**Kick-off memo: folding three-wheeled kick scooter for children**

Our retail customers want a scooter for children who have outgrown a toddler's model. Parents will carry it home, put it in the car boot and store it in a hallway. We plan 100,000 a year.

**Rider and use**
- Riders up to 50 kg, to EN 14619 class B. Outdoors on pavements, in rain, sun and grit.
- In use the bar sees 150 N fore and aft. With 1.5 times the rider's weight anywhere on the standing area and 1.5 times that bar load together, nothing may take a permanent set.
- Grips at least 780 mm above the ground at the top setting, adjustable by at least 80 mm without tools. The bar must not drop if a parent forgets one fastening.
- Standing surface no higher than 100 mm, with at least 250 cm² of non-slip area. At least 40 mm of ground clearance.
- At least 10 mm of front wheel travel, to soften paving joints.
- A brake that works on both rear wheels, releases by itself and withstands 250 N from the rider.
- A bell, and wheels that light up as they roll, with nothing to charge or replace.

**Carrying**
- Folded: at most 1,000 mm long, 320 mm high and 200 mm wide, with no loose parts to lose.
- One hand releases the fold with no more than 50 N. It locks both open and folded.
- Mass no more than 3.0 kg.

**Cost**
- Factory cost of 25 euros, packed.

**Shop and suppliers**
We run sheet and tube cutting, presses, machining, welding, injection moulding, painting and assembly. Regular suppliers offer castings, forgings, extrusions, cold-headed parts, springs, rubber, laminates, sewn goods, heat treatment, plating, anodising, bearings, fasteners and small electrical parts.

## Design

## What the loads come to

Fifty kilograms is 490 N, so the proof load is 735 N on the deck with 225 N at the bar. The worst case is the bar pulled back while the rider stands at the front of the deck. The pull takes weight off the front wheel, which still carries (735 N × 0.424 m − 225 N × 0.786 m)/0.598 m = 225 N. Just behind the folding hinge the deck sees 225 N × 0.795 m + 225 N × 0.171 m = 217 N·m. That moment governs the frame.

## Layout: low deck, small package

| Choice | Alternative | Why the alternative loses |
|---|---|---|
| 120 mm wheels | 100 mm | The lowest point, the rear support, drops from 46 to 36 mm above the ground |
| | 145 mm | The standing surface rises from 89 to about 102 mm |
| Column folds back over the deck | Folds forward | The package is about 1.3 m long |
| Grips pull out and clip beside the column | Fixed bar | It is 354 mm wide |
| Fender pressed by the heel | Hand lever and cable | The cable would have to part when the grips come out |
| Hollow extruded deck | 10 mm plate | 1.19 kg against 0.58 kg, and a smaller section modulus |
| Generator in each hub | Button cells | They run down and need replacing |

The single wheel is in front, where it steers directly. The two rear wheels stand 94 mm apart, so one fender can press on both.

## A hinge whose play is multiplied at the bar

The neck turns on an 8 mm pivot between two cheeks. A lock pin 42 mm from the pivot holds it. The bar is 774 mm above the pivot, so play at the pin shows about 18 times as large there. Three things keep it small:

- The notch flanks taper 4° a side. The sprung pin wedges between them and can sink 2 mm further as they wear.
- Pivot and pin are ground, and the pivot holes are reamed.
- Shims beside the neck are picked to leave 0.2 mm at most.

At proof load the pin carries (225 N × 0.774 m + 225 N × 0.123 m)/0.042 m = 4.8 kN, shared by two cheeks. A finger hook draws it 14 mm up the neck. The neck swings 82° and the pin drops into a second pair of notches. The steering is turned straight first.

## A bar with two locks

The stem slides in a 28.6 mm column. A sprung button enters one of three holes 50 mm apart, and a cam lever clamps the slit column. If the lever is forgotten, the button still holds. A screw in a slot keeps the button in line with its holes and the stem in the column. At the top setting 144 mm of stem stays inside.

The steerer is steel. At its thread 150 N × 0.635 m over 845 mm³ gives 113 MPa, or 169 MPa at proof load, well under the 355 MPa of S355. That covers a single pull; fatigue at the thread's root has still to be worked out.

Each grip tube is held by its own button. An elastic cord ties the two together, so neither gets lost.

## Springing without a spline

One spring inside the steerer would need a sliding stem that also passes steering torque. Two rods 71 mm apart pass it by their spacing. They slide in plastic bushes, with a spring round each guide.

Wire of 3.5 mm on a 23 mm mean diameter with 5.5 turns gives about 23 N/mm per spring. Fitted 3 mm short, the pair starts to move at about 137 N and reaches about 730 N after 13 mm.

## Braking, light and sound

The fender turns 13.3° until its hollow underside meets both rear treads. A torsion spring lifts it back against the deck.

A ring magnet is glued to the spacer, which is clamped between the bearings' inner rings, and stands still. The coil turns round it with the wheel and feeds four LEDs under a clear tread.

The bell's gears turn its rotor about one and a half turns for 45° of the thumb lever.

## Materials and processes

| Pieces | Material | Process, and what it asks of the shape |
|---|---|---|
| Deck | 6061-T6 | Extruded, sawn, slotted: one section, walls 2.2 and 2.5 mm; treated back to T6 after welding |
| Rear support, neck, head tube | 6061-T6 | Sawn tube, welded; bearing seats bored after welding |
| Cheeks | 6061-T6, 4 mm | Blanked; one flat shape for both sides |
| Fender | 6063-T6 | Extruded, sawn across; its foot milled to two lugs |
| Column, stem, cross sleeve, grip tubes | 6061-T6 | Sawn and drilled; sliding bores reamed |
| Lower clamp | 6061-T6 | Forged, then bored and slit; 3° draft |
| Collar, cam lever | A380 | Die-cast; 2° draft, stock left in the bores |
| Steerer | S355 | Turned from pipe |
| Crown, axle carriers | S355 | Stamped; the carriers' inner bend is one thickness |
| Guides | C10C | Cold formed; no undercuts |
| Headset cups and races | 16MnCr5 | Cold forged, case-hardened, ground |
| Axles, pivots, lock pin | 23MnB4 | Cold headed, tapped, tempered |
| Wheel cores, hub rings | PP | Moulded; drafted seats with short straight lands |
| Treads | TPU | Moulded over the wired core, keyed by grooves and notches |
| Bushes; bell lever and rotor | Acetal | Moulded |
| Grips | TPE | Moulded 1.5 mm under the tube's size, stretched on over glue |

The cost aim settles the guides. Turned from 26 mm bar, each would lose about five sixths of its steel as chips, while cold forming wastes little. The fender's lines run straight across, so one extrusion die gives it closed cells for stiffness.

Bought parts are 608 bearings with steel shields, caged ball rings, snap buttons, magnets, coils, LEDs, shims, the wave washer, the cord and fasteners.

## Order of assembly

1. Weld the deck with cheeks and support, the neck with head tube, the fork, and the T-bar. Solution-treat the welded deck, straighten it, age it to T6 and ream its pivot holes. Then finish all four.
2. Wire each wheel core, close it with its hub ring and mould the tread. Then fit bearings, spacer and magnet.
3. Fit nose cap, grip sheet, brake spring, fender and rear wheels to the deck.
4. Hang the pull and its spring in the neck. Set the neck between the cheeks, then fit shims, pivot and lock pin.
5. Build up the fork with its front wheel, insert it with the lower ball ring in the head tube, whose cups are already pressed in, and set the upper ball ring, top race and locknut.
6. Clamp on the column, insert the T-bar with its bell and its glued grips, and fit the stop screw.

## Check against the brief

The model that follows doesn't yet have the saving of 0.5 kg that the brief needs. It can't be released before the questions of its mass and cost are settled, or before the treated deck and the glued grips have passed their tests.

| Target | Verdict |
|---|---|
| EN 14619 class B | To be tested |
| Rain, sun and grit | Not shown: the bearings' steel shields let water in, so rubber-sealed 608s must replace them; the UV-stabilised plastics need a weathering test |
| No set at 1.5 times the loads | Met by estimate, to be tested: over the whole deck section 217 N·m/2,200 mm³ is 99 MPa, against the 115 MPa that 6061 keeps beside a weld, but I estimate 135 to 170 MPa in the rails under the cheeks' ends, enough for a small set in a deck left as welded. So the welded deck is solution-treated and aged back to T6, which restores about 240 MPa beside the welds, and 240/170 leaves a factor of 1.4. A test must show that it then takes no set; the treatment adds cost, and straightening before the pivot holes are reamed. With the whole load on one rear wheel, the axle sees 735 N × 30.5 mm/49.3 mm³ = 455 MPa, so it must be tempered to class 8.8, which yields at 640 MPa |
| Grips 780 mm high, 80 mm range | Met: 875 mm, 98 mm |
| Bar held if one fastening is forgotten | Met if the lever is forgotten: the button holds. The clamp's hold alone, between two holes, is to be tested |
| Surface up to 100 mm high | Met: 89 mm at its front |
| Non-slip area 250 cm² | Met: 332 cm² |
| Clearance 40 mm | Met: 46 mm |
| Front travel 10 mm | Met: 13 mm |
| Brake on both wheels, self-releasing, 250 N | Reaches both at 13.3°; return, strength and stopping to be tested |
| Bell, and lights with nothing to replace | Fitted; loudness and brightness to be tested |
| Folded 1,000 × 320 × 200 mm, nothing loose | Met: 902 mm long at the top setting and 802 at the lowest, 278 high, under 160 wide; the cord keeps the grips |
| Release up to 50 N, locked at both ends | Locks at both; about 32 N estimated, to be tested |
| Mass 3.0 kg | Missed: about 3.5 kg estimated. The first places to save are the steel steerer, the carriers and the column, but they weigh only about 0.47 kg together, so lighter ones can't save the whole 0.5 kg. Will the buyer take 3.5 kg, or pay for lighter parts throughout? |
| 25 euros | Not costed: it needs a sum from quotes for 100,000 a year, with packing. The cold-formed guides, the single cheek blank, 608 bearings and the shared bolt pattern serve it |

Other weak spots stay open:

- The window in the rear support opens a box that must carry twist when one rear wheel lifts. The stress at its corners must be worked out, and they need a strength test.
- About 3.7 mm of play is expected at the bar, from 0.2 mm of clearance at pin and pivot. Closer fits there must reduce it.
- The fork has only friction to damp it, and grease and overlapping cups are the headset's only seal. A ride test must judge the rebound, and the headset needs rubber seals.
- On its narrow track the scooter doesn't stand safely alone. Does the buyer want a stand or a wider track?

The grips are another: the hold of a grip that is only stretched on relaxes with age, and a child whose grip slides off can fall. So the grips are glued to their tubes as well. A pull test after ageing must prove the glue on TPE, and a worn grip has to be cut off.

design.py (build123d, millimetres) builds the pieces and their assembly, and ends with product, the parts list, where each made piece names the folder of its shop programs. Its other words: bodies: what moves as one, the first standing still; joins: how the copies of a body hold; joints: a tree, each at 0 in the pose drawn; after: joints that move first; holds_by: the pair that keeps a setting, or hand, or load; lifted: off the floor for this move; flexible: thin and springy; stops: copies that meet at the end of a range; couples: gears, screws, belts and cables; rolls: how it runs on the floor; springs: their two ends; cables: drawn only; order: each copy with the way it comes from, and how far; show: about six seconds of the product at work; comes_out: pulls right out; along: threaded on before the wire is fixed; flexes: a piece that bends as the hinge; seat: steadied by a rider; in_place: wound, tied or threaded where it sits; carries: the load of its use; yearly: how many are made in a year; spec: the ratings, loads, sizes and flows of such a product; turn: leaves its place by turning. Part 1 of 3:

FILE: design.py
"""Three-wheel folding kick scooter with a sprung fork, flashing wheels and a bell."""
import math
from functools import cache

from build123d import *


# Stance
WHEELBASE, TRACK = 598, 94
PITCH, RAKE, STEER = 2, 10.5, 58
DRAFT, CAST_DRAFT, LAND = 1, 2, 3  # a moulded seat grips on a straight land

# Wheels
WHEEL_R, CROWN_R, TREAD_T = 60, 11.5, 3.5
HUB_W, HUB_R, RIM_R, TREAD_R = 24, 17.5, 37, 40
SPOKES, SPOKE_W, SPOKE_GAP, SPOKE_SWEEP = 8, 7.6, 2.2, 26
LAMPS, LAMP_TURN, NOTCH_R = 4, 45, 46
NOTCH_W = 7.2  # narrow enough for the tread to fill it without sinking
BEARING_BORE, BEARING_D, BEARING_W = 8, 22, 7  # ball bearing 608
SPACER_L = HUB_W - 2 * BEARING_W
SEAT_D, SEAT_LIP_D, SEAT_FLOOR = BEARING_D - 0.2, 19, SPACER_L / 2 - 0.15  # the spacer, not the lips, takes the axle's clamp
COIL_ROOM_D, COIL_D, COIL_BORE, COIL_W = 29.8, 29.6, 19.2, 6
MAGNET_D, MAGNET_W, POLES = 15, 5, 8
POLE_T, POLE_HOLE, CLAW_R, CLAW_W, CLAW_H = 0.8, 21, MAGNET_D / 2 + 0.6, 3.5, 6.3
COIL_END, KEY_W, KEY_L = COIL_W / 2 + POLE_T, 3.5, 1.2
RING_D, RING_SEAT_D, RING_LAND, RING_FLANGE, RING_Z, TONGUE_PRESS = 30.3, 30.1, 2.2, 1.5, COIL_END + 0.1, 0.08
POCKET_W, POCKET_TURN, LEAD_W, LEAD_H, LEG_SLOT = KEY_W + 0.5, LAMP_TURN + 31, 2.8, 0.6, 2
LEAD_D, LEAD_PITCH, LEAD_GROOVE, DAM_AT, DAM_L = 0.5, 1, 0.4, 0.94, 5  # the grooves pinch the leads' insulation
LED_D, LED_FLANGE, LED_LEG, LED_PITCH = 3, 3.8, 4, 2.5  # 3 mm LED
SPACER_BORE, INNER_SPACER_D, OUTER_SPACER_D = 8.2, 10, 12

# Sleeve bolts: axles, pivots and lock pin
BOLT_D, BOLT_HOLE, BOLT_HEAD_D, LOCK_HEAD_D, BOLT_HEAD_H = 7.95, 8.2, 12, 14, 3.5
BOLT_SOCKET, BOLT_SOCKET_H, BOLT_THREAD, BOLT_THREAD_L, BOLT_DRILL_L, END_PLAY = 5, 3, 6, 14, 17, 0.8
PIVOT_HOLE, LOCK_SLOT_W = 8, 8.05  # the folding hinge's play shows 18 times as large at the bar

# Deck: x from the rear axle, z above it
DECK_FRONT, DECK_END, DECK_W, DECK_TOP, DECK_H, DECK_R = -490, -75, 106, 14, 16, 6
DECK_T, RAIL_T = 2.2, 2.5
SUPPORT_W, SUPPORT_H, SUPPORT_T, SUPPORT_FRONT, SUPPORT_END = 33, 25, 2.5, -135, 12
SUPPORT_WINDOW, SUPPORT_WINDOW_W = (-66, -40), 17
SPACER_ROOM = 0.3  # the sawn centre spacer slides into the support, and the axle's screw draws the walls onto it
SUPPORT_TOP, CHANNEL_W = DECK_TOP - DECK_T, SUPPORT_W + 0.4
SHEET_FRONT, SHEET_END, SHEET_W, SHEET_T = -424, -78, 96, 0.5
NOSE_L, NOSE_PLUG, NOSE_T = 9, 10, 1.8
BARB_X, BARB_Y, BARB_H, BARB_W, BARB_HOLE = 6, 34, 0.7, 3, 6

# Folding hinge: the neck's x runs from the pivot to the head tube
PIVOT_X, PIVOT_H, NECK_SLOPE, FOLD = -476, 11, 50, 82
HEEL_GAP, FOLD_RANGE = 0.5, [-2, FOLD + 1.18]  # the neck can swing a little past each notch, so the pin always drops in
NECK_H, NECK_W, NECK_T, NECK_R, NECK_TOP = 38, 24, 2.5, 3, 17
SHIM_D, SHIM_T, SIDE_PLAY = 14, 0.5, 0.2  # DIN 988 shims beside the neck, picked in steps of 0.1 to leave this play at most
WAVE_D, WAVE_BORE, WAVE_T, WAVE_H = 14, 8.2, 0.15, 0.6  # a wave washer, 1.08 high when free, takes up the pivot's end play
CHEEK_T, CHEEK_R, CHEEK_GAP, CHEEK_FRONT, CHEEK_END = 4, 51, NECK_W + 2 * SHIM_T + SIDE_PLAY, 17.5, 48
TAB, TAB_H, TAB_SLOT_W = (-6, 42), 12, CHEEK_T + 0.2
TAB_SLOT, TAB_Y = (PIVOT_X - DECK_FRONT + TAB[0] - 3, PIVOT_X - DECK_FRONT + TAB[1] + 3), (CHEEK_GAP + CHEEK_T) / 2
LOCK_R, LOCK_FOLDED_R, LOCK_TRAVEL = 42, 47, 14
NOTCH_TAPER, NOTCH_WEAR = 4, 2  # the sprung pin wedges between the flanks, and sinks deeper as they wear
PULL_W, PULL_WEB, PULL_EYE, PULL_HEEL, PULL_Y = 16.4, 3, 7, 11, NECK_TOP + 0.2
PULL_LEG, PULL_PEG, PULL_PEG_D = 4, 30, 5
LOCK_SLOT = (LOCK_R - BOLT_D / 2 - NOTCH_WEAR, LOCK_R + LOCK_TRAVEL + BOLT_D / 2)
WINDOW, WINDOW_W, WINDOW_R = (24, LOCK_R + PULL_EYE + 1 + LOCK_TRAVEL), PULL_W + 0.6, 3.5
LOCK_SPRING_D, LOCK_SPRING_WIRE = 10.4, 1.1
LOCK_SPRING_L = PULL_PEG + (BOLT_D + PULL_PEG_D) / 2 + LOCK_SPRING_WIRE

# Brake fender
FENDER_T, FENDER_OUT, FENDER_OUT_R, FENDER_IN, FENDER_IN_R = 2, (5, 15), 80, (24, -8), 93
FENDER_TAIL, FENDER_TAIL_R, FENDER_FOOT = (33, 98.5), 7.5, 12.5
RIBS, RIB_FIRST, RIB_PITCH, RIB_H = 9, 93, 5.6, 1.8
BRAKE_PIVOT, LUG_R, LUG_IN, LUG_OUT = (-58, 2), 7.5, SUPPORT_W / 2 + 0.3, 27
BRAKE_WIRE, BRAKE_COIL_R, BRAKE_COIL_PITCH, BRAKE_TURNS, BRAKE_LEG, BRAKE_LEAN = 1.8, 5.5, 2.4, 5, 18, 8

# Fork and headset: heights along the steering axis, from the front axle
CARRIER_T, CARRIER_W, CARRIER_IN, CARRIER_TOP = 4, 20, 16, 26
GUIDE_Y, PAD_D, STROKE = 35.5, 28, 13
SPRING_SEAT_T, SPRING_SEAT_H, FORK_SPRING_D, FORK_SPRING_WIRE = 2.5, 4.5, 26.5, 3.5
CROWN_Z, CROWN_T, CROWN_D = 82, 5, 44
GUIDE_D, GUIDE_BORE, GUIDE_HOLE, GUIDE_FLANGE, GUIDE_T = 18, 15, 13, 26, 2
GUIDE_Z, GUIDE_TOP = CARRIER_TOP + SPRING_SEAT_H + STROKE, CROWN_Z + CROWN_T + GUIDE_T
BUSH_L, ROD_D, ROD_HEAD_D, ROD_HEAD_H, ROD_THREAD, ROD_STUD = 22, 10, 14, 4, 6, 13
BUSH_D, BUSH_BORE, BUSH_SLIT, BUSH_BARB, ROD_HOLE = GUIDE_BORE - 0.1, ROD_D + 0.3, 2.8, 0.4, 6.6
GATE_SINK = 0.5  # a flat along the bush keeps the gate's scar off the guide's bore
ROD_L = GUIDE_Z + GUIDE_T + BUSH_L - CARRIER_TOP
STEERER_D, STEERER_PITCH, STEERER_BORE, THREAD_Z = 25.4, 25.4 / 24, 18.9, 188  # headset thread 1 inch x 24
SPIGOT_D, SPIGOT_L = 24.05, 62  # the steerer's plain end in the column, just under the thread's root
BUTT_BORE, BUTT_L = 22, 95  # the steerer is drilled out below its thread, to save weight
RACE_BORE, RACE_SEAT_D, CUP_SHANK_D, HEAD_BORE = 26.4, 26.45, 30.2, 30.1  # ISO 1 inch headset seats
HEAD_D, HEAD_T, HEAD_Z, HEAD_TOP = 35, 2.8, 100, 191
CUP_D, CUP_H, CUP_T, CUP_SHANK, BALL_D, BALLS = 45, 8.5, 1.7, 8, 4, 20
BALL_R, BALL_Z = CUP_D / 2 - CUP_T - BALL_D / 2, CUP_T + BALL_D / 2
CONE_R, CONE_Z = CUP_D / 2 - CUP_T - 0.5, CUP_T + 0.7
RACE_H, TOP_RACE_H, FLATS_Z, LOCKNUT_AF, LOCKNUT_H = HEAD_Z - CROWN_Z - CROWN_T, 15, 11.5, 32, 8

# Column and clamps
COLUMN_D, COLUMN_BORE, COLUMN_Z, COLUMN_TOP = 28.6, 24.15, HEAD_TOP + TOP_RACE_H + LOCKNUT_H, 524
STEERER_TOP = COLUMN_Z + SPIGOT_L
SLIT_W, SLIT_L, BUTTON_Z, HEIGHTS, HEIGHT_PITCH = 3, 36, 473, 3, 50
BAND_D, BAND_H, BAND_EAR, BAND_BOLT, BAND_HOLE, BAND_SEAT_D, FORGE_DRAFT, FORGE_STOCK = 35, 15, 11.5, 19.3, 6.4, 12, 3, 1.2
COLLAR_Z, COLLAR_H, COLLAR_D, COLLAR_EAR, COLLAR_ROOT, COLLAR_BOLT, COLLAR_HOLE = 515, 14, 35, 7.5, 17.8, 22.5, 5.3
CAM_R, CAM_THROW, CAM_PAST, CAM_OPEN, BARREL_D, BARREL_L, BLADE_T = 8.5, 1.5, 10, 100, 10, 12, 4.5
BLADE_REST, BLADE_TIP, BLADE_FLARE = -125, -180, 7  # angles round the collar; the tip stands off it, for the thumb
SADDLE_T, SADDLE_R, CAM_BOLT_L = 3.5, 10, 40
# The nut is set so that the open cam just touches. Shutting it draws the lugs 1.5 together: 0.9 closes the column on the stem, 0.6 clamps it.
CAM_Y = 0.12 - (COLLAR_EAR + SADDLE_T + CAM_R + CAM_THROW * math.cos(math.radians(CAM_PAST)))
HOLDER_H, HOLDER_GAP, CLIP_H, CLIP_Y, CLIP_MOUTH, HOLDER_T = 9, 8, 5, 38.5, 19.2, 3
HOLDER_Z, PIP_HOLE, PIP_H = COLLAR_Z - (COLLAR_H + HOLDER_H) / 2 - 0.5, 4, 0.7

# Handlebar
BAR_Z, STEM_D, STEM_T, SLEEVE_D, SLEEVE_L, STEM_SHORT = 830, 24, 1.5, 25.4, 100, 5
RISE = 3  # the button passes the last hole at each end by so much before the stem stops
DROP = (HEIGHTS - 1) * HEIGHT_PITCH + RISE
STEM_Z = STEERER_TOP + DROP + 1
STOP_Z, STOP_D, STOP_SLOT_W = STEM_Z + 15, 4, 4.2  # a screw in a slot keeps the button in line with its holes, and the stem in
STOP_SLOT = (STOP_Z - STEM_Z - RISE - STOP_D / 2, STOP_Z - STEM_Z + DROP + STOP_D / 2)
GRIP_TUBE_D, GRIP_TUBE_T, GRIP_TUBE_L, GRIP_INSET, GRIP_BUTTON = 22, 1.5, 170, 1, 31
GRIP_END = GRIP_INSET + GRIP_TUBE_L  # the tubes stop short of each other, so both buttons reach their holes
GRIP_Y, GRIP_L, FLARE_D, WAIST_D, BELLY_D = 79, 98, 39.5, 28, 32.5
BUTTON_D, BUTTON_H, HEIGHT_BUTTON_H, BUTTON_HOLE, CATCH_HOLE = 6, 5.5, 6.5, 6.8, 6.4
BULLET_L, BULLET_RAMP, BULLET_R = 2.6, 40, 1.7  # the height button's nose is longer than the column's wall is thick
LEAF_W, LEAF_T, LEAF_L, LEAF_R, LEAF_FLAT, LEAF_PRESS = 8, 0.6, 40, 2.4, 5, 0.3
LEAF_ROOT = (LEAF_R + LEAF_T - LEAF_L, 0, LEAF_R + 2 * LEAF_T)
ANCHOR_T, ANCHOR_L, CORD_D, CORD_OFFSET = 2, 7, 2.5, 5.8
CORD_L = 2 * (GRIP_END - ANCHOR_L + 1.5)
GRIP_STRETCH = 1.5  # the grip, of about 65 Shore A, is blown onto its glued tube with air; this stretch presses it on, and the glue keeps it there
GRIP_BORE, GRIP_FLOOR, GRIP_VENT = GRIP_TUBE_D - GRIP_STRETCH, GRIP_END + ANCHOR_T - GRIP_Y, 3

# Bell: heights above the bar's axis
BELL_Y, BELL_BACK, BELL_D, BELL_T, BELL_Z, BELL_RIM, BELL_BAND_W, BELL_BAND_T = -56.5, 16, 46, 1.8, 22, 33.5, 11, 2
DOME_D, DOME_T, DOME_Z, DOME_TOP, DOME_R = 41, 0.6, 33, 49, 10.5
CAP_D, CAP_H = 14, 3
MODULE, SECTOR, IDLER_PINION, IDLER_WHEEL, PINION, SHIFT, GEAR_Z, LEVER_T = 0.7, 66, 12, 22, 10, 0.3, 26.5, 3
IDLER_Y, IDLER_PEG_D = MODULE * (IDLER_WHEEL + PINION) / 2, 3.4
LEVER_Y, LEVER_REST, LEVER_SWING, LEVER_L, LEVER_W, PADDLE_W = IDLER_Y - MODULE * (SECTOR + IDLER_PINION) / 2, -63, 45, 27, 6.4, 3.9
JOURNAL_D, JOURNAL_H, PIN_SEAT, RIVET_D, RIVET_H = 5.2, LEVER_T + 0.3, 3.5, 4.5, 1.5
POST_D, POST_SEAT, POST_COLLAR, STRIKER_R, STRIKER_Z = 3, 8.5, 1.2, 12.3, 43
PEG_D, PEG_R, PEG_ANGLE, BASE_PEG, BELL_SPRING_D, BELL_SPRING_WIRE = 2.8, 7, 42, (13, 11), 5, 0.7
BELL_SCREW_X, BELL_EAR = GRIP_TUBE_D / 2 + 5.5 - BELL_BACK, (-4, -1, 1, 9.8)
DOME_SEAT, ROTOR_Z = DOME_TOP - DOME_T, GEAR_Z + JOURNAL_H

UP, DOWN = (Align.CENTER, Align.CENTER, Align.MIN), (Align.CENTER, Align.CENTER, Align.MAX)


def sin(angle):
    return math.sin(math.radians(angle))


def cos(angle):
    return math.cos(math.radians(angle))


def polar(r, angle, centre=(0, 0)):
    return centre[0] + r * cos(angle), centre[1] + r * sin(angle)


def lean(height, angle=DRAFT):
    return height * sin(angle) / cos(angle)


FRONT_AXLE_Z = (WHEEL_R - CROWN_R) * math.sqrt(1 - (sin(RAKE) * sin(STEER)) ** 2) + CROWN_R
DECK = Pos(WHEELBASE, 0, WHEEL_R) * Rot(0, PITCH, 0)
HINGE = DECK * Pos(PIVOT_X, 0, DECK_TOP + PIVOT_H)
NECK = HINGE * Rot(-90, 0, 0) * Rot(0, 0, NECK_SLOPE - 180)
HEAD = Pos(0, 0, FRONT_AXLE_Z) * Rot(0, RAKE, 0)
FORK = HEAD * Rot(0, 0, STEER)
BAR = FORK * Pos(0, 0, BAR_Z)
BELL = BAR * Pos(BELL_BACK, BELL_Y, 0)
BRAKE = DECK * Pos(BRAKE_PIVOT[0], 0, BRAKE_PIVOT[1])
LEFT, RIGHT = Rot(90, 0, 0), Rot(-90, 0, 0)  # a piece's z points to that side


def outline(*corners):
    """A closed face through corners (x, y) or (x, y, radius)."""
    with BuildSketch() as sketch:
        with BuildLine():
            Polyline([c[:2] for c in corners], close=True)
        make_face()
        for x, y, radius in (c for c in corners if len(c) > 2):
            fillet(sketch.vertices().sort_by_distance((x, y, 0))[0], radius)
    return sketch.sketch


def turned(*corners):
    """A round piece from its half section (r, z) or (r, z, radius)."""
    with BuildPart() as piece:
        with BuildSketch(Plane.XZ):
            add(outline(*corners))
        revolve()
    return piece.part


def make_tube(d, bore, length):
    with BuildPart() as tube:
        Cylinder(d / 2, length, align=UP)
        Hole(bore / 2)
    return tube.part


def coil_spring(d, wire, length):
    return make_tube(d, d - 2 * wire, length)


def hooked_spring(d, wire, length):
    r = (d - wire) / 2
    with BuildPart() as spring:
        with BuildSketch(Plane.XZ):
            with Locations((0, r), (0, length - r)):
                Circle(d / 2)
                Circle(d / 2 - wire, mode=Mode.SUBTRACT)
            with Locations((r, length / 2)):
                Rectangle(0.9 * wire, length - 2 * r)
            Rectangle(2 * d, length, align=(Align.CENTER, Align.MIN), mode=Mode.INTERSECT)
        extrude(amount=wire / 2, both=True)
        with Locations((0, 0, 2 * r)):
            add(coil_spring(d, wire, length - 4 * r))
    return spring.part


def drafted(sketch, half, angle=DRAFT):
    """A body that is widest at z = 0, where the halves of the mould meet."""
    with BuildPart() as body:
        extrude(sketch, amount=half, taper=angle)
        mirror(about=Plane.XY)
    return body.part


def waisted(sketch, half, angle=DRAFT):
    """A through opening that is narrowest at z = 0, where the halves of the mould meet."""
    with BuildPart() as opening:
        with BuildSketch(Plane.XY.offset(-half)):
            add(sketch)
            offset(amount=lean(half, angle))
        extrude(amount=half, taper=angle)
        mirror(about=Plane.XY)
    return opening.part


# ---------------------------------------------------------------- deck

def rail_cell():
    inner, outer, top, low = CHANNEL_W / 2 + RAIL_T, DECK_W / 2 - RAIL_T, -DECK_T, RAIL_T - DECK_H
    return outline((inner, low, 1), (outer, low, DECK_R - RAIL_T), (outer, top, 1), (inner, top, 1))


def deck_section():
    """Two hollow rails under the tread plate."""
    with BuildSketch() as section:
        add(outline((0, 0), (0, -DECK_T), (CHANNEL_W / 2, -DECK_T), (CHANNEL_W / 2, -DECK_H, 1),
                    (DECK_W / 2, -DECK_H, DECK_R), (DECK_W / 2, 0, 2)))
        add(rail_cell(), mode=Mode.SUBTRACT)
        mirror(about=Plane.YZ)
    return section.sketch


def make_deck():
    with BuildPart() as deck:
        with BuildSketch(Plane.YZ):
            add(deck_section())
        extrude(amount=DECK_END - DECK_FRONT)
        with Locations((BARB_X, BARB_Y, -DECK_H), (BARB_X, -BARB_Y, -DECK_H)):  # for the nose cap's barbs
            Cylinder(BARB_HOLE / 2, RAIL_T, align=UP, mode=Mode.SUBTRACT)
        with BuildSketch():  # for the cheeks' tabs
            with Locations((sum(TAB_SLOT) / 2, TAB_Y), (sum(TAB_SLOT) / 2, -TAB_Y)):
                SlotOverall(TAB_SLOT[1] - TAB_SLOT[0], TAB_SLOT_W)
        extrude(amount=-DECK_T, mode=Mode.SUBTRACT)
    return deck.part


def make_grip_sheet():
    with BuildPart() as sheet:
        with BuildSketch():
            RectangleRounded(SHEET_END - SHEET_FRONT, SHEET_W, 4, align=(Align.MIN, Align.CENTER))
        extrude(amount=SHEET_T)
    return sheet.part


def nose_body(wall):
    with BuildPart() as body:
        for z, narrower, lower in ((0, 0, 0), (0.45, 4, 0.5), (0.8, 15, 2), (1, 34, 5)):
            with BuildSketch(Plane.XY.offset(z * (NOSE_L - wall))):
                with Locations((0, -(DECK_H + 1) / 2)):
                    height = DECK_H + 1 - lower - 2 * wall
                    RectangleRounded(DECK_W + 1 - narrower - 2 * wall, height, 0.3 * height)
        loft()
    return body.part


def make_nose_cap():
    with BuildPart() as pockets:
        with BuildSketch(Plane.XY.offset(-NOSE_PLUG)):
            add(rail_cell())
            offset(amount=-NOSE_T + 0.2, kind=Kind.INTERSECTION)
            fillet(vertices().group_by(Axis.X)[0] + vertices().group_by(Axis.Y)[-1].sort_by(Axis.X)[-1:], 1)
        extrude(amount=NOSE_PLUG + NOSE_L, taper=DRAFT)
        mirror(about=Plane.YZ)
        with BuildSketch():
            with Locations((0, -(DECK_H + 1) / 2)):
                RectangleRounded(CHANNEL_W + 2 * RAIL_T - 1, DECK_H - 4, 2)
        extrude(amount=NOSE_L, taper=DRAFT)
        with BuildSketch(Plane.XZ):
            side = DECK_W / 2
            add(outline((-side, -NOSE_PLUG), (side, -NOSE_PLUG), (side - 4, NOSE_L - 5.5), (side - 18, NOSE_L - 2.5), (18 - side, NOSE_L - 2.5),
                        (4 - side, NOSE_L - 5.5)))
        extrude(amount=DECK_H, both=True, mode=Mode.INTERSECT)
    with BuildPart() as cap:
        add(nose_body(0))
        with BuildSketch():  # two plugs in the rails
            add(rail_cell())
            offset(amount=-0.1)
            mirror(about=Plane.YZ)
        extrude(amount=-NOSE_PLUG, taper=DRAFT)
        add(pockets.part, mode=Mode.SUBTRACT)
        floor, catch = RAIL_T - DECK_H, BARB_HOLE / 2 - BARB_X - 0.7
        with BuildSketch(Plane.YZ.offset(BARB_Y), Plane.YZ.offset(-BARB_Y)):  # each has a ramped barb
            add(outline((floor + 0.5, catch), (floor - BARB_H, catch), (floor - BARB_H, catch - 1), (floor + 0.5, catch - 5)))
        extrude(amount=BARB_W / 2, both=True)
    return cap.part


def lock_notch(r):
    """Along x, with both flanks on the lock pin at that radius."""
    apex, far = (r - BOLT_D / 2 / sin(NOTCH_TAPER), 0), 2 * CHEEK_R
    return outline((*apex, BOLT_D / 2 - NOTCH_WEAR * sin(NOTCH_TAPER)), polar(far, -NOTCH_TAPER, apex), polar(far, NOTCH_TAPER, apex))

def make_cheek(hole=PIVOT_HOLE):
    riding = 180 - NECK_SLOPE
    with BuildPart() as cheek:
        with BuildSketch() as plate:
            Circle(CHEEK_R)
            foot = -(CHEEK_FRONT - PIVOT_H * cos(NECK_SLOPE)) / sin(NECK_SLOPE), -PIVOT_H
            add(outline(foot, (CHEEK_END, -PIVOT_H), (CHEEK_END, 2 * CHEEK_R), polar(2 * CHEEK_R, riding, foot)), mode=Mode.INTERSECT)
            add(outline((0, -PIVOT_H), (CHEEK_END, -PIVOT_H), (CHEEK_END, 0), (0, 0)))
            for angle, r in ((riding, LOCK_R), (riding - FOLD, LOCK_FOLDED_R)):
                add(lock_notch(r), rotation=angle, mode=Mode.SUBTRACT)
            fillet([v for v in plate.vertices() if abs(math.hypot(v.X, v.Y) - CHEEK_R) < 0.01 and v.X < CHEEK_END - 1], 2)
            low = -PIVOT_H - TAB_H  # the tab goes through the deck and lies on its rail
            add(outline((TAB[0], -PIVOT_H), (TAB[0], low, 2), (TAB[1], low, 2), (TAB[1], -PIVOT_H)))
            Circle(hole / 2, mode=Mode.SUBTRACT)
        extrude(amount=CHEEK_T)
    return cheek.part


def make_rear_support():
    """A closed box, which bears the twist when the scooter leans on one wheel."""
    with BuildPart() as support:
        with BuildSketch(Plane.YZ.offset(SUPPORT_FRONT)):
            with Locations((0, SUPPORT_TOP - SUPPORT_H / 2)):
                RectangleRounded(SUPPORT_W, SUPPORT_H, SUPPORT_T + 0.5)
                RectangleRounded(SUPPORT_W - 2 * SUPPORT_T, SUPPORT_H - 2 * SUPPORT_T, 0.5, mode=Mode.SUBTRACT)
        extrude(amount=SUPPORT_END - SUPPORT_FRONT)
        with Locations(Plane.XZ), Locations((0, 0), BRAKE_PIVOT):
            Hole(BOLT_HOLE / 2)
        with BuildSketch(Plane.XY.offset(SUPPORT_TOP)):  # for the brake spring
            with Locations((sum(SUPPORT_WINDOW) / 2, 0)):
                RectangleRounded(SUPPORT_WINDOW[1] - SUPPORT_WINDOW[0], SUPPORT_WINDOW_W, WINDOW_R)
        extrude(amount=-SUPPORT_T, mode=Mode.SUBTRACT)
    return support.part


# ---------------------------------------------------------------- brake

def fender_section():
    foot_x = FENDER_IN[0] - math.sqrt(FENDER_IN_R ** 2 - (FENDER_FOOT - FENDER_IN[1]) ** 2)
    crest, hollow = polar(FENDER_OUT_R, 88, FENDER_OUT), polar(FENDER_IN_R, 102, FENDER_IN)
    with BuildSketch() as body:
        with BuildLine():
            Line((DECK_END, FENDER_FOOT), (DECK_END, FENDER_OUT[1]))
            RadiusArc((DECK_END, FENDER_OUT[1]), crest, FENDER_OUT_R)
            RadiusArc(crest, polar(FENDER_TAIL_R, 135, FENDER_TAIL), -25)
            ThreePointArc(*[polar(FENDER_TAIL_R, a, FENDER_TAIL) for a in (135, 30, -74)])
            Line(polar(FENDER_TAIL_R, -74, FENDER_TAIL), hollow)
            RadiusArc(hollow, (foot_x, FENDER_FOOT), -FENDER_IN_R)
            Line((foot_x, FENDER_FOOT), (DECK_END, FENDER_FOOT))
        make_face()
    with BuildSketch() as cells:
        add(body.sketch)
        offset(amount=-FENDER_T)
        for angle, width in ((178, 14), (133, FENDER_T), (85, FENDER_T)):  # the solid foot and two webs
            with Locations(polar(FENDER_OUT_R - 5, angle, FENDER_OUT)):
                Rectangle(20, width, rotation=angle, mode=Mode.SUBTRACT)
        offset(amount=-1.5)
        offset(amount=1.5)
    with BuildSketch() as section:
        add(body.sketch)
        for k in range(RIBS):
            angle = RIB_FIRST + k * RIB_PITCH
            add(outline(polar(FENDER_OUT_R - 0.2, angle - RIB_PITCH / 2, FENDER_OUT), (*polar(FENDER_OUT_R + RIB_H, angle + 1, FENDER_OUT), 0.6),
                        polar(FENDER_OUT_R - 0.2, angle + RIB_PITCH / 2, FENDER_OUT)))
        add(outline((DECK_END, FENDER_FOOT), (DECK_END, FENDER_FOOT - 3), polar(LUG_R, 225, BRAKE_PIVOT), polar(LUG_R, 75, BRAKE_PIVOT),
                    (foot_x, FENDER_FOOT)))
        with Locations(BRAKE_PIVOT):
            Circle(LUG_R)
            Circle(BOLT_HOLE / 2 - 0.3, mode=Mode.SUBTRACT)
        add(cells.sketch, mode=Mode.SUBTRACT)
    return section.sketch


def make_fender():
    with BuildPart() as fender:
        add(fender_section())
        extrude(amount=DECK_W / 2, both=True)
        for z, width in ((0, 2 * LUG_IN), (LUG_OUT + 20, 40), (-LUG_OUT - 20, 40)):  # the foot is cut down to two lugs
            with Locations((BRAKE_PIVOT[0], FENDER_FOOT - 15, z)):
                Box(50, 30, width, mode=Mode.SUBTRACT)
        with Locations(BRAKE_PIVOT):
            Hole(BOLT_HOLE / 2)
    return fender.part


def brake_angle():
    """How far the fender turns until its hollow meets the treads."""
    arm, axle = Vector(FENDER_IN) - Vector(BRAKE_PIVOT), -Vector(BRAKE_PIVOT)
    closed = math.acos((arm.length ** 2 + axle.length ** 2 - (FENDER_IN_R - WHEEL_R) ** 2) / (2 * arm.length * axle.length))
    return math.degrees(closed) - arm.get_angle(axle)


def level(direction):
    return Vector(direction.X, direction.Y).normalized()


@cache
def brake_spring_path():
    """From the leg on the support's floor, round the brake bolt, to the leg under the fender."""
    floor = SUPPORT_TOP - SUPPORT_H + SUPPORT_T + BRAKE_WIRE / 2 - BRAKE_PIVOT[1]
    dip = math.degrees(math.asin(-floor / math.hypot(BRAKE_LEG, BRAKE_COIL_R)) - math.atan2(BRAKE_COIL_R, BRAKE_LEG))
    turns = BRAKE_TURNS + (90 - dip + BRAKE_LEAN) / 360
    height = turns * BRAKE_COIL_PITCH
    coil = Rot(0, 0, -90 - dip) * Pos(0, 0, -height / 2) * Helix(BRAKE_COIL_PITCH, height, BRAKE_COIL_R, lefthand=True)
    start, way = coil @ 1, level(coil % 1)
    off = Vector(start.X, start.Y) + Vector(BRAKE_PIVOT) - Vector(FENDER_IN)
    reach = -off.dot(way) + math.sqrt(off.dot(way) ** 2 - off.length ** 2 + (FENDER_IN_R - BRAKE_WIRE / 2 + 0.1) ** 2)
    return coil @ 0 - level(coil % 0) * BRAKE_LEG, coil, start + way * reach, turns


def make_brake_spring():
    first, coil, last, _ = brake_spring_path()
    with BuildPart() as spring:
        for path in (Edge.make_line(first, coil @ 0), coil, Edge.make_line(coil @ 1, last)):
            with BuildSketch(Plane(path @ 0, z_dir=level(path % 0))):
                Circle(BRAKE_WIRE / 2)
            sweep(path=path, is_frenet=True)
    return spring.part


# ---------------------------------------------------------------- neck and folding lock

def neck_end():
    """The lower end lies flat just above the deck at both notches."""
    tip = polar((PIVOT_H - HEEL_GAP) / cos(FOLD / 2), 270 - NECK_SLOPE - FOLD / 2)
    return [polar(50, 180 - NECK_SLOPE - FOLD, tip), (*tip, 12.5), polar(50, -NECK_SLOPE, tip)]


def make_neck():
    with BuildPart() as neck:
        with BuildSketch(Plane.YZ.offset(-20)):
            with Locations((NECK_TOP - NECK_H / 2, 0)):
                RectangleRounded(NECK_H, NECK_W, NECK_R)
                RectangleRounded(NECK_H - 2 * NECK_T, NECK_W - 2 * NECK_T, NECK_R - NECK_T, mode=Mode.SUBTRACT)
        extrude(amount=200)
        with BuildSketch():
            add(outline(*neck_end(), (200, -50), (200, 50)))
        extrude(amount=NECK_W, both=True, mode=Mode.INTERSECT)
        with Locations(NECK.inverse() * HEAD):  # coped to the head tube
            Cylinder(HEAD_D / 2, 600, mode=Mode.SUBTRACT)
            Box(100, 100, 600, align=(Align.MAX, Align.CENTER, Align.CENTER), mode=Mode.SUBTRACT)
        with BuildSketch():
            Circle(PIVOT_HOLE / 2)
            with Locations((sum(LOCK_SLOT) / 2, 0)):
                SlotOverall(LOCK_SLOT[1] - LOCK_SLOT[0], LOCK_SLOT_W)
        extrude(amount=NECK_W, both=True, mode=Mode.SUBTRACT)
        with BuildSketch(Plane.XZ):  # the pull's window
            with Locations((sum(WINDOW) / 2, 0)):
                RectangleRounded(WINDOW[1] - WINDOW[0], WINDOW_W, WINDOW_R)
        extrude(amount=-NECK_H, mode=Mode.SUBTRACT)
    return neck.part


def make_release_pull():
    slide = PULL_Y
    with BuildPart() as pull:
        with BuildSketch():
            add(outline((PULL_HEEL, slide), (70, slide), (75, slide + 1.8), (117, slide + 2.3, 1), (96, 45, 8), (85, 44, 1), (85, 41, 1),
                        (100, 39.5, 6), (100, slide + 6, 8), (70, slide + 4.5), (PULL_HEEL, slide + 3.5, 2)))
            with Locations((LOCK_R, 0)):  # its eye on the lock pin
                Circle(PULL_EYE)
            with Locations((LOCK_R, 0)):  # a rib across the leg, which runs in the neck's window
                Rectangle(PULL_WEB, slide + 1, align=(Align.CENTER, Align.MIN))
        extrude(amount=PULL_W / 2, both=True, taper=DRAFT)
        with BuildSketch():  # the leg, and an arm with the spring's peg
            with Locations((LOCK_R, 0)):
                Rectangle(2 * PULL_EYE - 2, slide + 1, align=(Align.CENTER, Align.MIN))
            SlotCenterPoint(((PULL_PEG + LOCK_R) / 2, 0), (PULL_PEG, 0), PULL_PEG_D + 2)
        extrude(amount=PULL_LEG / 2, both=True)
        with Locations((PULL_PEG, 0)):
            Cone(PULL_PEG_D / 2 + 0.05, PULL_PEG_D / 2 - 0.1, PULL_W / 2, align=UP)
        with BuildSketch():  # a skid under the hook keeps the pull from tipping and binding
            add(outline((103, slide + 3), (105, slide), (111, slide), (113, slide + 3)))
        extrude(amount=PULL_WEB / 2, both=True)
        with Locations((LOCK_R, 0)):
            Hole(BOLT_HOLE / 2)
        for side in (Plane.XY.offset(PULL_W / 2), Plane.XY.offset(-PULL_W / 2)):
            with BuildSketch(side):
                add(outline((99.5, 22, 0.8), (111, 22.2, 0.8), (102.5, 33, 0.8)))
            extrude(amount=-math.copysign((PULL_W - PULL_WEB) / 2, side.origin.Z), taper=DRAFT, mode=Mode.SUBTRACT)
    return pull.part


def sleeve_bolt_profile(length, head, stock=0):
    r = BOLT_D / 2 + stock
    return (0, -length), (r, -length, 0.3), (r, 0), (head / 2, 0, 0.3), (head / 2, BOLT_HEAD_H, 2), (0, BOLT_HEAD_H)


def make_sleeve_bolt(length, head=BOLT_HEAD_D):
    with BuildPart() as bolt:
        add(turned(*sleeve_bolt_profile(length, head)))
        with BuildSketch(Plane.XY.offset(BOLT_HEAD_H)):
            RegularPolygon(BOLT_SOCKET / 2, 6, major_radius=False)
        extrude(amount=-BOLT_SOCKET_H, mode=Mode.SUBTRACT)
        with Locations((0, 0, -length)):  # the thread and its drilled hole
            Cylinder(BOLT_THREAD / 2, BOLT_THREAD_L, align=UP, mode=Mode.SUBTRACT)
            add(turned((0, 0), (2.5, 0), (2.5, BOLT_DRILL_L), (0, BOLT_DRILL_L + 1.5)), mode=Mode.SUBTRACT)
    return bolt.part


HINGE_STACK, FRONT_STACK, REAR_STACK = CHEEK_GAP + 2 * CHEEK_T, 2 * (CARRIER_IN + CARRIER_T), TRACK + HUB_W
LOCK_PIN_L, BRAKE_BOLT_L = HINGE_STACK + END_PLAY, 2 * LUG_OUT + END_PLAY  # their screws seat on the sleeve, and leave it free
PIVOT_L = HINGE_STACK + WAVE_H  # its screw seats on the sleeve too, so that no torque bends the cheeks or pinches the neck
FRONT_AXLE_L, REAR_AXLE_L = FRONT_STACK - 1, REAR_STACK - 1.5  # their screws clamp the inner rings and spacers
FRONT_SPACER_L, REAR_SPACER_L = CARRIER_IN - HUB_W / 2, (TRACK - HUB_W - SUPPORT_W) / 2
CENTRE_SPACER_L = SUPPORT_W - 2 * SUPPORT_T - SPACER_ROOM


# ---------------------------------------------------------------- headset

def make_head_tube():
    return make_tube(HEAD_D, HEAD_BORE, HEAD_TOP - HEAD_Z)


def cup_profile(stock=0):
    bore, shank, inside = CUP_SHANK_D / 2 - CUP_T, CUP_SHANK_D / 2 + stock, CUP_D / 2 - CUP_T - stock
    return [(bore, -CUP_SHANK), (CUP_SHANK_D / 2 - 0.4, -CUP_SHANK), (shank, 1 - CUP_SHANK), (shank, 0), (CUP_D / 2, 0, 3),
            (CUP_D / 2, CUP_H, 0.4), (inside, CUP_H), (inside, CUP_T, BALL_D / 2), (bore, CUP_T, 1)]


def make_cup():
    return turned(*cup_profile())


def make_ball_ring():
    with BuildPart() as ring:
        add(make_tube(2 * BALL_R + 1, 2 * BALL_R - 1, 1).moved(Pos(0, 0, -0.5)))
        with PolarLocations(BALL_R, BALLS):
            Sphere(BALL_D / 2 - 0.01)
    return ring.part


def cone_profile(bore, stock):
    """The raceway of both cones, from the end of the head tube outward."""
    neck, shoulder = BALL_R - BALL_D / 2 + stock, BALL_Z + BALL_D / 2
    return [(bore / 2, CONE_Z), (neck, CONE_Z, 0.4), (neck, shoulder, BALL_D / 2), (CONE_R, shoulder, 0.4)]


def crown_race_profile(stock=0):
    bore = RACE_BORE - 2 * stock
    return [*cone_profile(bore, stock), (CONE_R, RACE_H, 1), (bore / 2, RACE_H)]


def make_crown_race():
    return turned(*crown_race_profile())


def top_race_profile(bore, stock=0):
    corner = LOCKNUT_AF / 2 + 2.2
    return [*cone_profile(bore, stock), (CONE_R, CUP_H + 0.5, 0.6), (CUP_D / 2, CUP_H + 0.5, 0.4), (CUP_D / 2, FLATS_Z, 1.5),
            (corner, FLATS_Z), (corner, TOP_RACE_H - 0.6), (LOCKNUT_AF / 2 + 1, TOP_RACE_H), (bore / 2, TOP_RACE_H)]


def make_top_race():
    """A thin spanner holds it by its hexagon while the locknut is jammed on it."""
    with BuildPart() as race:
        add(turned(*top_race_profile(STEERER_D)))
        with BuildSketch(Plane.XY.offset(FLATS_Z)):
            Circle(CUP_D / 2)
            RegularPolygon(LOCKNUT_AF / 2, 6, major_radius=False, mode=Mode.SUBTRACT)
        extrude(amount=TOP_RACE_H, mode=Mode.SUBTRACT)
    return race.part


def locknut_profile(bore):
    r = LOCKNUT_AF / 2
    return [(bore / 2, 0), (r, 0), (r + 2.6, 1.5), (r + 2.6, LOCKNUT_H - 1.5), (r, LOCKNUT_H), (bore / 2, LOCKNUT_H)]


def make_locknut():
    with BuildPart() as nut:
        add(turned(*locknut_profile(STEERER_D)))
        with BuildSketch():
            RegularPolygon(LOCKNUT_AF / 2, 6, major_radius=False)
        extrude(amount=LOCKNUT_H, mode=Mode.INTERSECT)
    return nut.part


# ---------------------------------------------------------------- fork

STEERER_L, RACE_SEAT_L, SHANK_L = STEERER_TOP - CROWN_Z, HEAD_Z - CROWN_Z - 3, COLUMN_Z - CROWN_Z - 1


def make_steerer():
    bore, seat, r, spigot = STEERER_BORE / 2, RACE_SEAT_D / 2, STEERER_D / 2, SPIGOT_D / 2
    return turned((BUTT_BORE / 2, 0), (seat, 0), (seat, RACE_SEAT_L), (r, RACE_SEAT_L + 2), (r, SHANK_L), (spigot, SHANK_L + 1),
                  (spigot, STEERER_L - 0.8), (spigot - 0.8, STEERER_L), (bore, STEERER_L), (bore, BUTT_L + lean(BUTT_BORE / 2 - bore, 31)),
                  (BUTT_BORE / 2, BUTT_L))


def make_crown():
    with BuildPart() as crown:
        with BuildSketch() as plate:
            Circle(CROWN_D / 2)
            Rectangle(PAD_D - 5, 2 * GUIDE_Y)
            with Locations((0, GUIDE_Y), (0, -GUIDE_Y)):
                Circle(PAD_D / 2)
            fillet([v for v in plate.vertices() if abs(abs(v.X) - (PAD_D - 5) / 2) < 0.01], 6)
            Circle(RACE_SEAT_D / 2 + 0.075, mode=Mode.SUBTRACT)
            with Locations((0, GUIDE_Y), (0, -GUIDE_Y)):
                Circle(GUIDE_D / 2 + 0.05, mode=Mode.SUBTRACT)
        extrude(amount=CROWN_T)
    return crown.part


def guide_profile():
    height = GUIDE_TOP - GUIDE_Z
    return [(GUIDE_HOLE / 2, 0), (GUIDE_D / 2, 0, 1), (GUIDE_D / 2, height - GUIDE_T), (GUIDE_FLANGE / 2, height - GUIDE_T),
            (GUIDE_FLANGE / 2, height, 1.2), (GUIDE_BORE / 2, height), (GUIDE_BORE / 2, GUIDE_T), (GUIDE_HOLE / 2, GUIDE_T)]


def make_guide():
    return turned(*guide_profile())


def make_bush():
    """A slit bush: it closes to let its barb through the guide's floor, and the rod then keeps it open."""
    neck, under = GUIDE_HOLE / 2 - 0.1, -GUIDE_T - 0.3
    with BuildPart() as bush:
        add(turned((BUSH_BORE / 2, under - 1.4), (neck - 0.3, under - 1.4), (GUIDE_HOLE / 2 + BUSH_BARB, under - 0.3),
                   (GUIDE_HOLE / 2 + BUSH_BARB, under), (neck, under), (neck, 0), (BUSH_D / 2, 0), (BUSH_D / 2, BUSH_L), (BUSH_BORE / 2, BUSH_L)))
        Box(BUSH_SLIT, BUSH_D, 3 * BUSH_L, align=(Align.CENTER, Align.MIN, Align.CENTER), mode=Mode.SUBTRACT)
        with Locations((BUSH_D / 2, 0, BUSH_L / 2)):
            Box(2 * GATE_SINK, BUSH_D, BUSH_L, mode=Mode.SUBTRACT)
    return bush.part


def make_guide_plug():
    r, flange = GUIDE_BORE / 2, GUIDE_FLANGE / 2 - 1.5
    barb = (r - 0.3, -3.5), (r + 0.25, -2.3), (r + 0.25, -1), (r, 0)  # a soft ring that is squeezed into the guide
    return turned((0, -3.5), *barb, (flange, 0), (flange - 0.05, 1, 0.5), (r - 1.5, 1, 0.5), (r - 1.7, -2, 0.5), (0, -2))


def rod_profile(stud):
    return [(0, -ROD_STUD), (stud / 2, -ROD_STUD, 0.3), (stud / 2, -1.5), (ROD_THREAD / 2, -1.2), (ROD_THREAD / 2, 0), (ROD_D / 2, 0, 0.3),
            (ROD_D / 2, ROD_L), (ROD_HEAD_D / 2, ROD_L, 0.3), (ROD_HEAD_D / 2, ROD_L + ROD_HEAD_H, 0.5), (0, ROD_L + ROD_HEAD_H)]


def make_guide_rod():
    with BuildPart() as rod:
        add(turned(*rod_profile(ROD_THREAD)))
        with BuildSketch(Plane.XY.offset(ROD_L + ROD_HEAD_H)):
            RegularPolygon(BOLT_SOCKET / 2, 6, major_radius=False)
        extrude(amount=-BOLT_SOCKET_H, mode=Mode.SUBTRACT)
    return rod.part


def make_spring_seat():
    bore, spigot = ROD_D / 2 + 0.2, FORK_SPRING_D / 2 - FORK_SPRING_WIRE - 0.3
    return turned((bore, 0), (PAD_D / 2 - 0.1, 0, 1.5), (PAD_D / 2, SPRING_SEAT_T), (spigot, SPRING_SEAT_T), (spigot - 0.3, SPRING_SEAT_H),
                  (spigot - 2.3, SPRING_SEAT_H), (spigot - 2.4, SPRING_SEAT_T), (bore, SPRING_SEAT_T))


FORK_SPRING_L = CROWN_Z - CARRIER_TOP - SPRING_SEAT_T


def make_carrier():
    """An angle: its leg takes the axle along x, its shelf the guide rod."""
    t, outer = CARRIER_T, CARRIER_IN + CARRIER_T
    with BuildPart() as carrier:
        with BuildSketch(Plane.XZ):
            add(outline((CARRIER_IN, 0), (outer, 0), (outer, CARRIER_TOP - t, t), (GUIDE_Y, CARRIER_TOP - t), (GUIDE_Y, CARRIER_TOP),
                        (CARRIER_IN, CARRIER_TOP, 2 * t)))
        extrude(amount=CARRIER_W / 2, both=True)
        for plane, hole in ((Plane.YZ.offset(CARRIER_IN), BOLT_HOLE), (Plane((GUIDE_Y, 0, CARRIER_TOP - t)), ROD_HOLE)):
            with BuildSketch(plane):
                Circle(CARRIER_W / 2)
            extrude(amount=t)
            with Locations(plane):
                Cylinder(hole / 2, t, align=UP, mode=Mode.SUBTRACT)
    return carrier.part


# ---------------------------------------------------------------- column and clamps

COLUMN_L = COLUMN_TOP - COLUMN_Z
COLUMN_HOLES = [BUTTON_Z - COLUMN_Z - k * HEIGHT_PITCH for k in range(HEIGHTS)]

def make_column():
    with BuildPart() as column:
        add(make_tube(COLUMN_D, COLUMN_BORE, COLUMN_L))
        with BuildSketch(Plane.YZ):
            SlotOverall(2 * SLIT_L, SLIT_W, rotation=90)
            with Locations([(0, z) for z in COLUMN_HOLES]):
                Circle(CATCH_HOLE / 2)
        extrude(amount=-COLUMN_D, mode=Mode.SUBTRACT)
        with BuildSketch(Plane.YZ):  # the upper slit and the stop screw's thread
            with Locations((0, COLUMN_L)):
                SlotOverall(2 * SLIT_L, SLIT_W, rotation=90)
            with Locations((0, STOP_Z - COLUMN_Z)):
                Circle(STOP_D / 2)
        extrude(amount=COLUMN_D, mode=Mode.SUBTRACT)
        with Locations(Plane.XZ), Locations((0, HOLDER_Z - COLUMN_Z)):  # for the holder's pips
            Hole(PIP_HOLE / 2)
    return column.part


def lower_clamp_blank():
    with BuildSketch() as bore:
        Circle(COLUMN_D / 2 - FORGE_STOCK - 0.5)
    with BuildPart() as clamp:
        with BuildSketch() as plan:
            Circle(BAND_D / 2)
            RectangleRounded(BAND_BOLT + 7.5, 2 * (BAND_EAR + FORGE_STOCK), 4, align=(Align.MIN, Align.CENTER))
            fillet([v for v in plan.vertices() if abs(math.hypot(v.X, v.Y) - BAND_D / 2) < 0.01 and v.Y], 3)
        add(drafted(plan.sketch, BAND_H / 2, FORGE_DRAFT))
        fillet(edges().group_by(Axis.Z)[0] + edges().group_by(Axis.Z)[-1], 1.5)
        add(waisted(bore.sketch, BAND_H / 2, FORGE_DRAFT + 2), mode=Mode.SUBTRACT)
    return clamp.part


def split_clamp(blank, bolt, hole):
    """Bored for the column, slit, and drilled across the slit."""
    with BuildPart() as clamp:
        add(blank)
        Hole(COLUMN_D / 2)
        Box(2 * bolt, SLIT_W, 2 * BAND_H, align=(Align.MIN, Align.CENTER, Align.CENTER), mode=Mode.SUBTRACT)
        with Locations(Plane.XZ), Locations((bolt, 0)):
            Hole(hole / 2)
    return clamp.part


def make_lower_clamp():
    """Solid lugs with the screw close to the tube, so that the ring is stretched rather than bent."""
    with BuildPart() as clamp:
        add(split_clamp(lower_clamp_blank(), BAND_BOLT, BAND_HOLE))
        with Locations(LEFT * Pos(BAND_BOLT, 0, BAND_EAR), RIGHT * Pos(BAND_BOLT, 0, BAND_EAR)):  # spot faces
            Cylinder(BAND_SEAT_D / 2, 10, align=UP, mode=Mode.SUBTRACT)
    return clamp.part


def collar_blank():
    with BuildPart() as collar:
        with BuildSketch() as plan:
            Circle(COLLAR_D / 2)
            RectangleRounded(COLLAR_BOLT + 6.5, 2 * COLLAR_EAR, 3, align=(Align.MIN, Align.CENTER))
            root = Vector(COLLAR_ROOT, COLLAR_EAR)  # gussets run from the lugs' roots into the ring
            tangent = math.degrees(math.atan2(root.Y, root.X) + math.acos(COLLAR_D / 2 / root.length))
            add(outline(polar(COLLAR_D / 2, -tangent), (root.X, -root.Y), (root.X, root.Y), polar(COLLAR_D / 2, tangent)))
            fillet([v for v in plan.vertices() if abs(v.X - COLLAR_ROOT) < 0.01], 1)
            Circle(COLUMN_D / 2 - 0.45, mode=Mode.SUBTRACT)
            with Locations((COLLAR_D / 2 - 1, 0)):  # a bridge keeps the ring closed until it is bored
                Rectangle(COLLAR_D, SLIT_W + 0.1, align=(Align.MIN, Align.CENTER), mode=Mode.SUBTRACT)
        add(drafted(plan.sketch, COLLAR_H / 2, CAST_DRAFT))
    return collar.part


def make_collar():
    return split_clamp(collar_blank(), COLLAR_BOLT, COLLAR_HOLE)


def cam_slot():
    """Room for the bolt as the lever opens; its end is the stop."""
    side = 2.55
    with BuildPart() as slot:
        with BuildSketch():
            corner = polar(-side / sin((CAM_OPEN + 10) / 2), 95 - CAM_OPEN / 2)
            add(outline(corner, polar(20, 90 - CAM_OPEN, corner), polar(30, 95 - CAM_OPEN / 2, corner), polar(20, 100, corner)))
        extrude(amount=COLLAR_H / 2, both=True)
        with BuildSketch(Plane.XZ):
            add(outline((-10, 2.4), (20, 3.9), (20, -3.9), (-10, -2.4)))
        extrude(amount=30, both=True, mode=Mode.INTERSECT)
    return slot.part


def cam_lever_blank():
    """About its barrel. Closed, the cam stands past centre and the blade lies on the collar."""
    axis, r, t = (-COLLAR_BOLT, -CAM_Y), COLLAR_D / 2, BLADE_T
    with BuildPart() as lever:
        with BuildSketch() as plan:
            with Locations(polar(CAM_THROW, 90 - CAM_PAST)):
                Circle(CAM_R)
            with BuildLine(mode=Mode.PRIVATE) as blade:
                rest = polar(r + t / 2 + 0.08, BLADE_REST, axis)
                TangentArc(rest, (0, -3), tangent=polar(1, BLADE_REST + 90))
                TangentArc(rest, polar(r + t / 2 + BLADE_FLARE, BLADE_TIP, axis), tangent=polar(1, BLADE_REST - 90))
            SlotArc(blade.wire(), t)
            fillet([v for v in plan.vertices() if v.X > -CAM_R - 1 and v.X < 0], 2)
            Circle(BARREL_D / 2 - 0.5, mode=Mode.SUBTRACT)
        add(drafted(plan.sketch, COLLAR_H / 2, CAST_DRAFT))
        add(cam_slot(), mode=Mode.SUBTRACT)
    return lever.part


def make_cam_lever():
    with BuildPart() as lever:
        add(cam_lever_blank())
        Hole(BARREL_D / 2 + 0.05)
    return lever.part


def make_saddle():
    with BuildPart() as saddle:
        with BuildSketch():  # its short side lies against the collar's gusset
            with Locations((COLLAR_ROOT + 0.4 - COLLAR_BOLT, 0)):
                RectangleRounded(10.8, COLLAR_H, 1, align=(Align.MIN, Align.CENTER))
        extrude(amount=SADDLE_T + 0.7, taper=DRAFT)
        with Locations((CAM_THROW * sin(CAM_PAST), 0, SADDLE_T + SADDLE_R)):
            Cylinder(SADDLE_R, 20, rotation=(90, 0, 0), mode=Mode.SUBTRACT)
        Hole(COLLAR_HOLE / 2)
    return saddle.part


def make_grip_holder():
    with BuildPart() as holder:
        with BuildSketch() as ring:
            Circle(COLUMN_D / 2 + HOLDER_T)
            Circle(COLUMN_D / 2 - 0.03, mode=Mode.SUBTRACT)
            Rectangle(COLUMN_D, HOLDER_GAP, align=(Align.MAX, Align.CENTER), mode=Mode.SUBTRACT)
        add(drafted(ring.sketch, HOLDER_H / 2))
        with BuildSketch() as clip:
            with Locations((0, CLIP_Y)):
                Circle(GRIP_TUBE_D / 2 + HOLDER_T)
            with Locations((5, 24), (-5, 24)):
                Rectangle(HOLDER_T, 18)
            with Locations((0, CLIP_Y)):
                Circle(GRIP_TUBE_D / 2 - 0.1, mode=Mode.SUBTRACT)
                Rectangle(CLIP_MOUTH, 20, align=(Align.CENTER, Align.MIN), mode=Mode.SUBTRACT)
            fillet([v for v in clip.vertices() if v.Y > CLIP_Y + 2], 0.8)
            mirror(about=Plane.XZ)
        extrude(clip.sketch, amount=CLIP_H / 2, both=True)
        with Locations(LEFT, RIGHT), Locations((0, 0, COLUMN_D / 2 - PIP_H)):  # two pips snap into the column
            add(turned((0, 0), (PIP_HOLE / 2 - 0.8, 0), (PIP_HOLE / 2 - 0.2, PIP_H - 0.2), (PIP_HOLE / 2 - 0.2, PIP_H + 1), (0, PIP_H + 1)))
    return holder.part


# ---------------------------------------------------------------- handlebar

STEM_L, STEM_BORE, SLEEVE_BORE, GRIP_TUBE_BORE = BAR_Z - STEM_Z, STEM_D - 2 * STEM_T, GRIP_TUBE_D + 0.4, GRIP_TUBE_D - 2 * GRIP_TUBE_T


def pierced(tube, d, heights):
    with BuildPart() as piece:
        add(tube)
        with Locations(Plane.YZ), Locations([(0, z) for z in heights]):
            Cylinder(d / 2, STEM_D, align=DOWN, mode=Mode.SUBTRACT)
    return piece.part


def make_stem():
    with BuildPart() as stem:
        add(pierced(make_tube(STEM_D, STEM_BORE, STEM_L - STEM_SHORT), BUTTON_HOLE, [BUTTON_Z - STEM_Z]))
        with Locations(Plane.XZ), Locations((0, STEM_L)):
            Hole(SLEEVE_D / 2)
        with BuildSketch(Plane.YZ):  # it stays inside the column
            with Locations((0, sum(STOP_SLOT) / 2)):
                SlotOverall(STOP_SLOT[1] - STOP_SLOT[0], STOP_SLOT_W, rotation=90)
        extrude(amount=STEM_D, mode=Mode.SUBTRACT)
    return stem.part


def make_sleeve():
    return pierced(make_tube(SLEEVE_D, SLEEVE_BORE, SLEEVE_L), CATCH_HOLE, [SLEEVE_L / 2 - GRIP_BUTTON, SLEEVE_L / 2 + GRIP_BUTTON])


def make_grip_tube():
    return pierced(make_tube(GRIP_TUBE_D, GRIP_TUBE_BORE, GRIP_TUBE_L), BUTTON_HOLE, [GRIP_BUTTON - GRIP_INSET])


def make_grip():
    bore, floor, vent = GRIP_BORE / 2, GRIP_FLOOR, GRIP_VENT / 2
    with BuildPart() as grip:
        with BuildSketch(Plane.XZ) as section:
            with BuildLine():
                Polyline((WAIST_D / 2, GRIP_L - 19), (FLARE_D / 2 + 0.7, GRIP_L - 3.5), (vent, GRIP_L), (vent, floor), (bore, floor), (bore, 0),
                         (WAIST_D / 2 + 1, 0), (FLARE_D / 2 + 0.7, 1.5), (WAIST_D / 2, 16))
                ThreePointArc((WAIST_D / 2, 16), (BELLY_D / 2, GRIP_L / 2), (WAIST_D / 2, GRIP_L - 19))
            make_face()
            fillet(section.vertices().group_by(Axis.X)[-1], 1.8)
        revolve()
    return grip.part


def make_cord_anchor():
    """A cup that the cord pulls into the tube's end; the grip shuts it in."""
    r, flange, floor = GRIP_TUBE_BORE / 2 - 0.15, GRIP_TUBE_D / 2 - 0.3, 1.5 - ANCHOR_L
    with BuildPart() as anchor:
        add(turned((0, -ANCHOR_L), (r - 0.3, -ANCHOR_L), (r, 0), (flange, 0), (flange - 0.1, ANCHOR_T, 0.5), (r - 1.3, ANCHOR_T, 0.5),
                   (r - 1.5, floor, 0.5), (0, floor)))
        with Locations((0, CORD_OFFSET)):
            Hole(CORD_D / 2 + 0.15)
    return anchor.part


def make_cord():
    with BuildPart() as cord:
        Cylinder(CORD_D / 2, CORD_L, align=UP)
        with Locations((0, 0, -1.5), (0, 0, CORD_L + 1.5)):
            Cylinder(1.9, 3)
    return cord.part
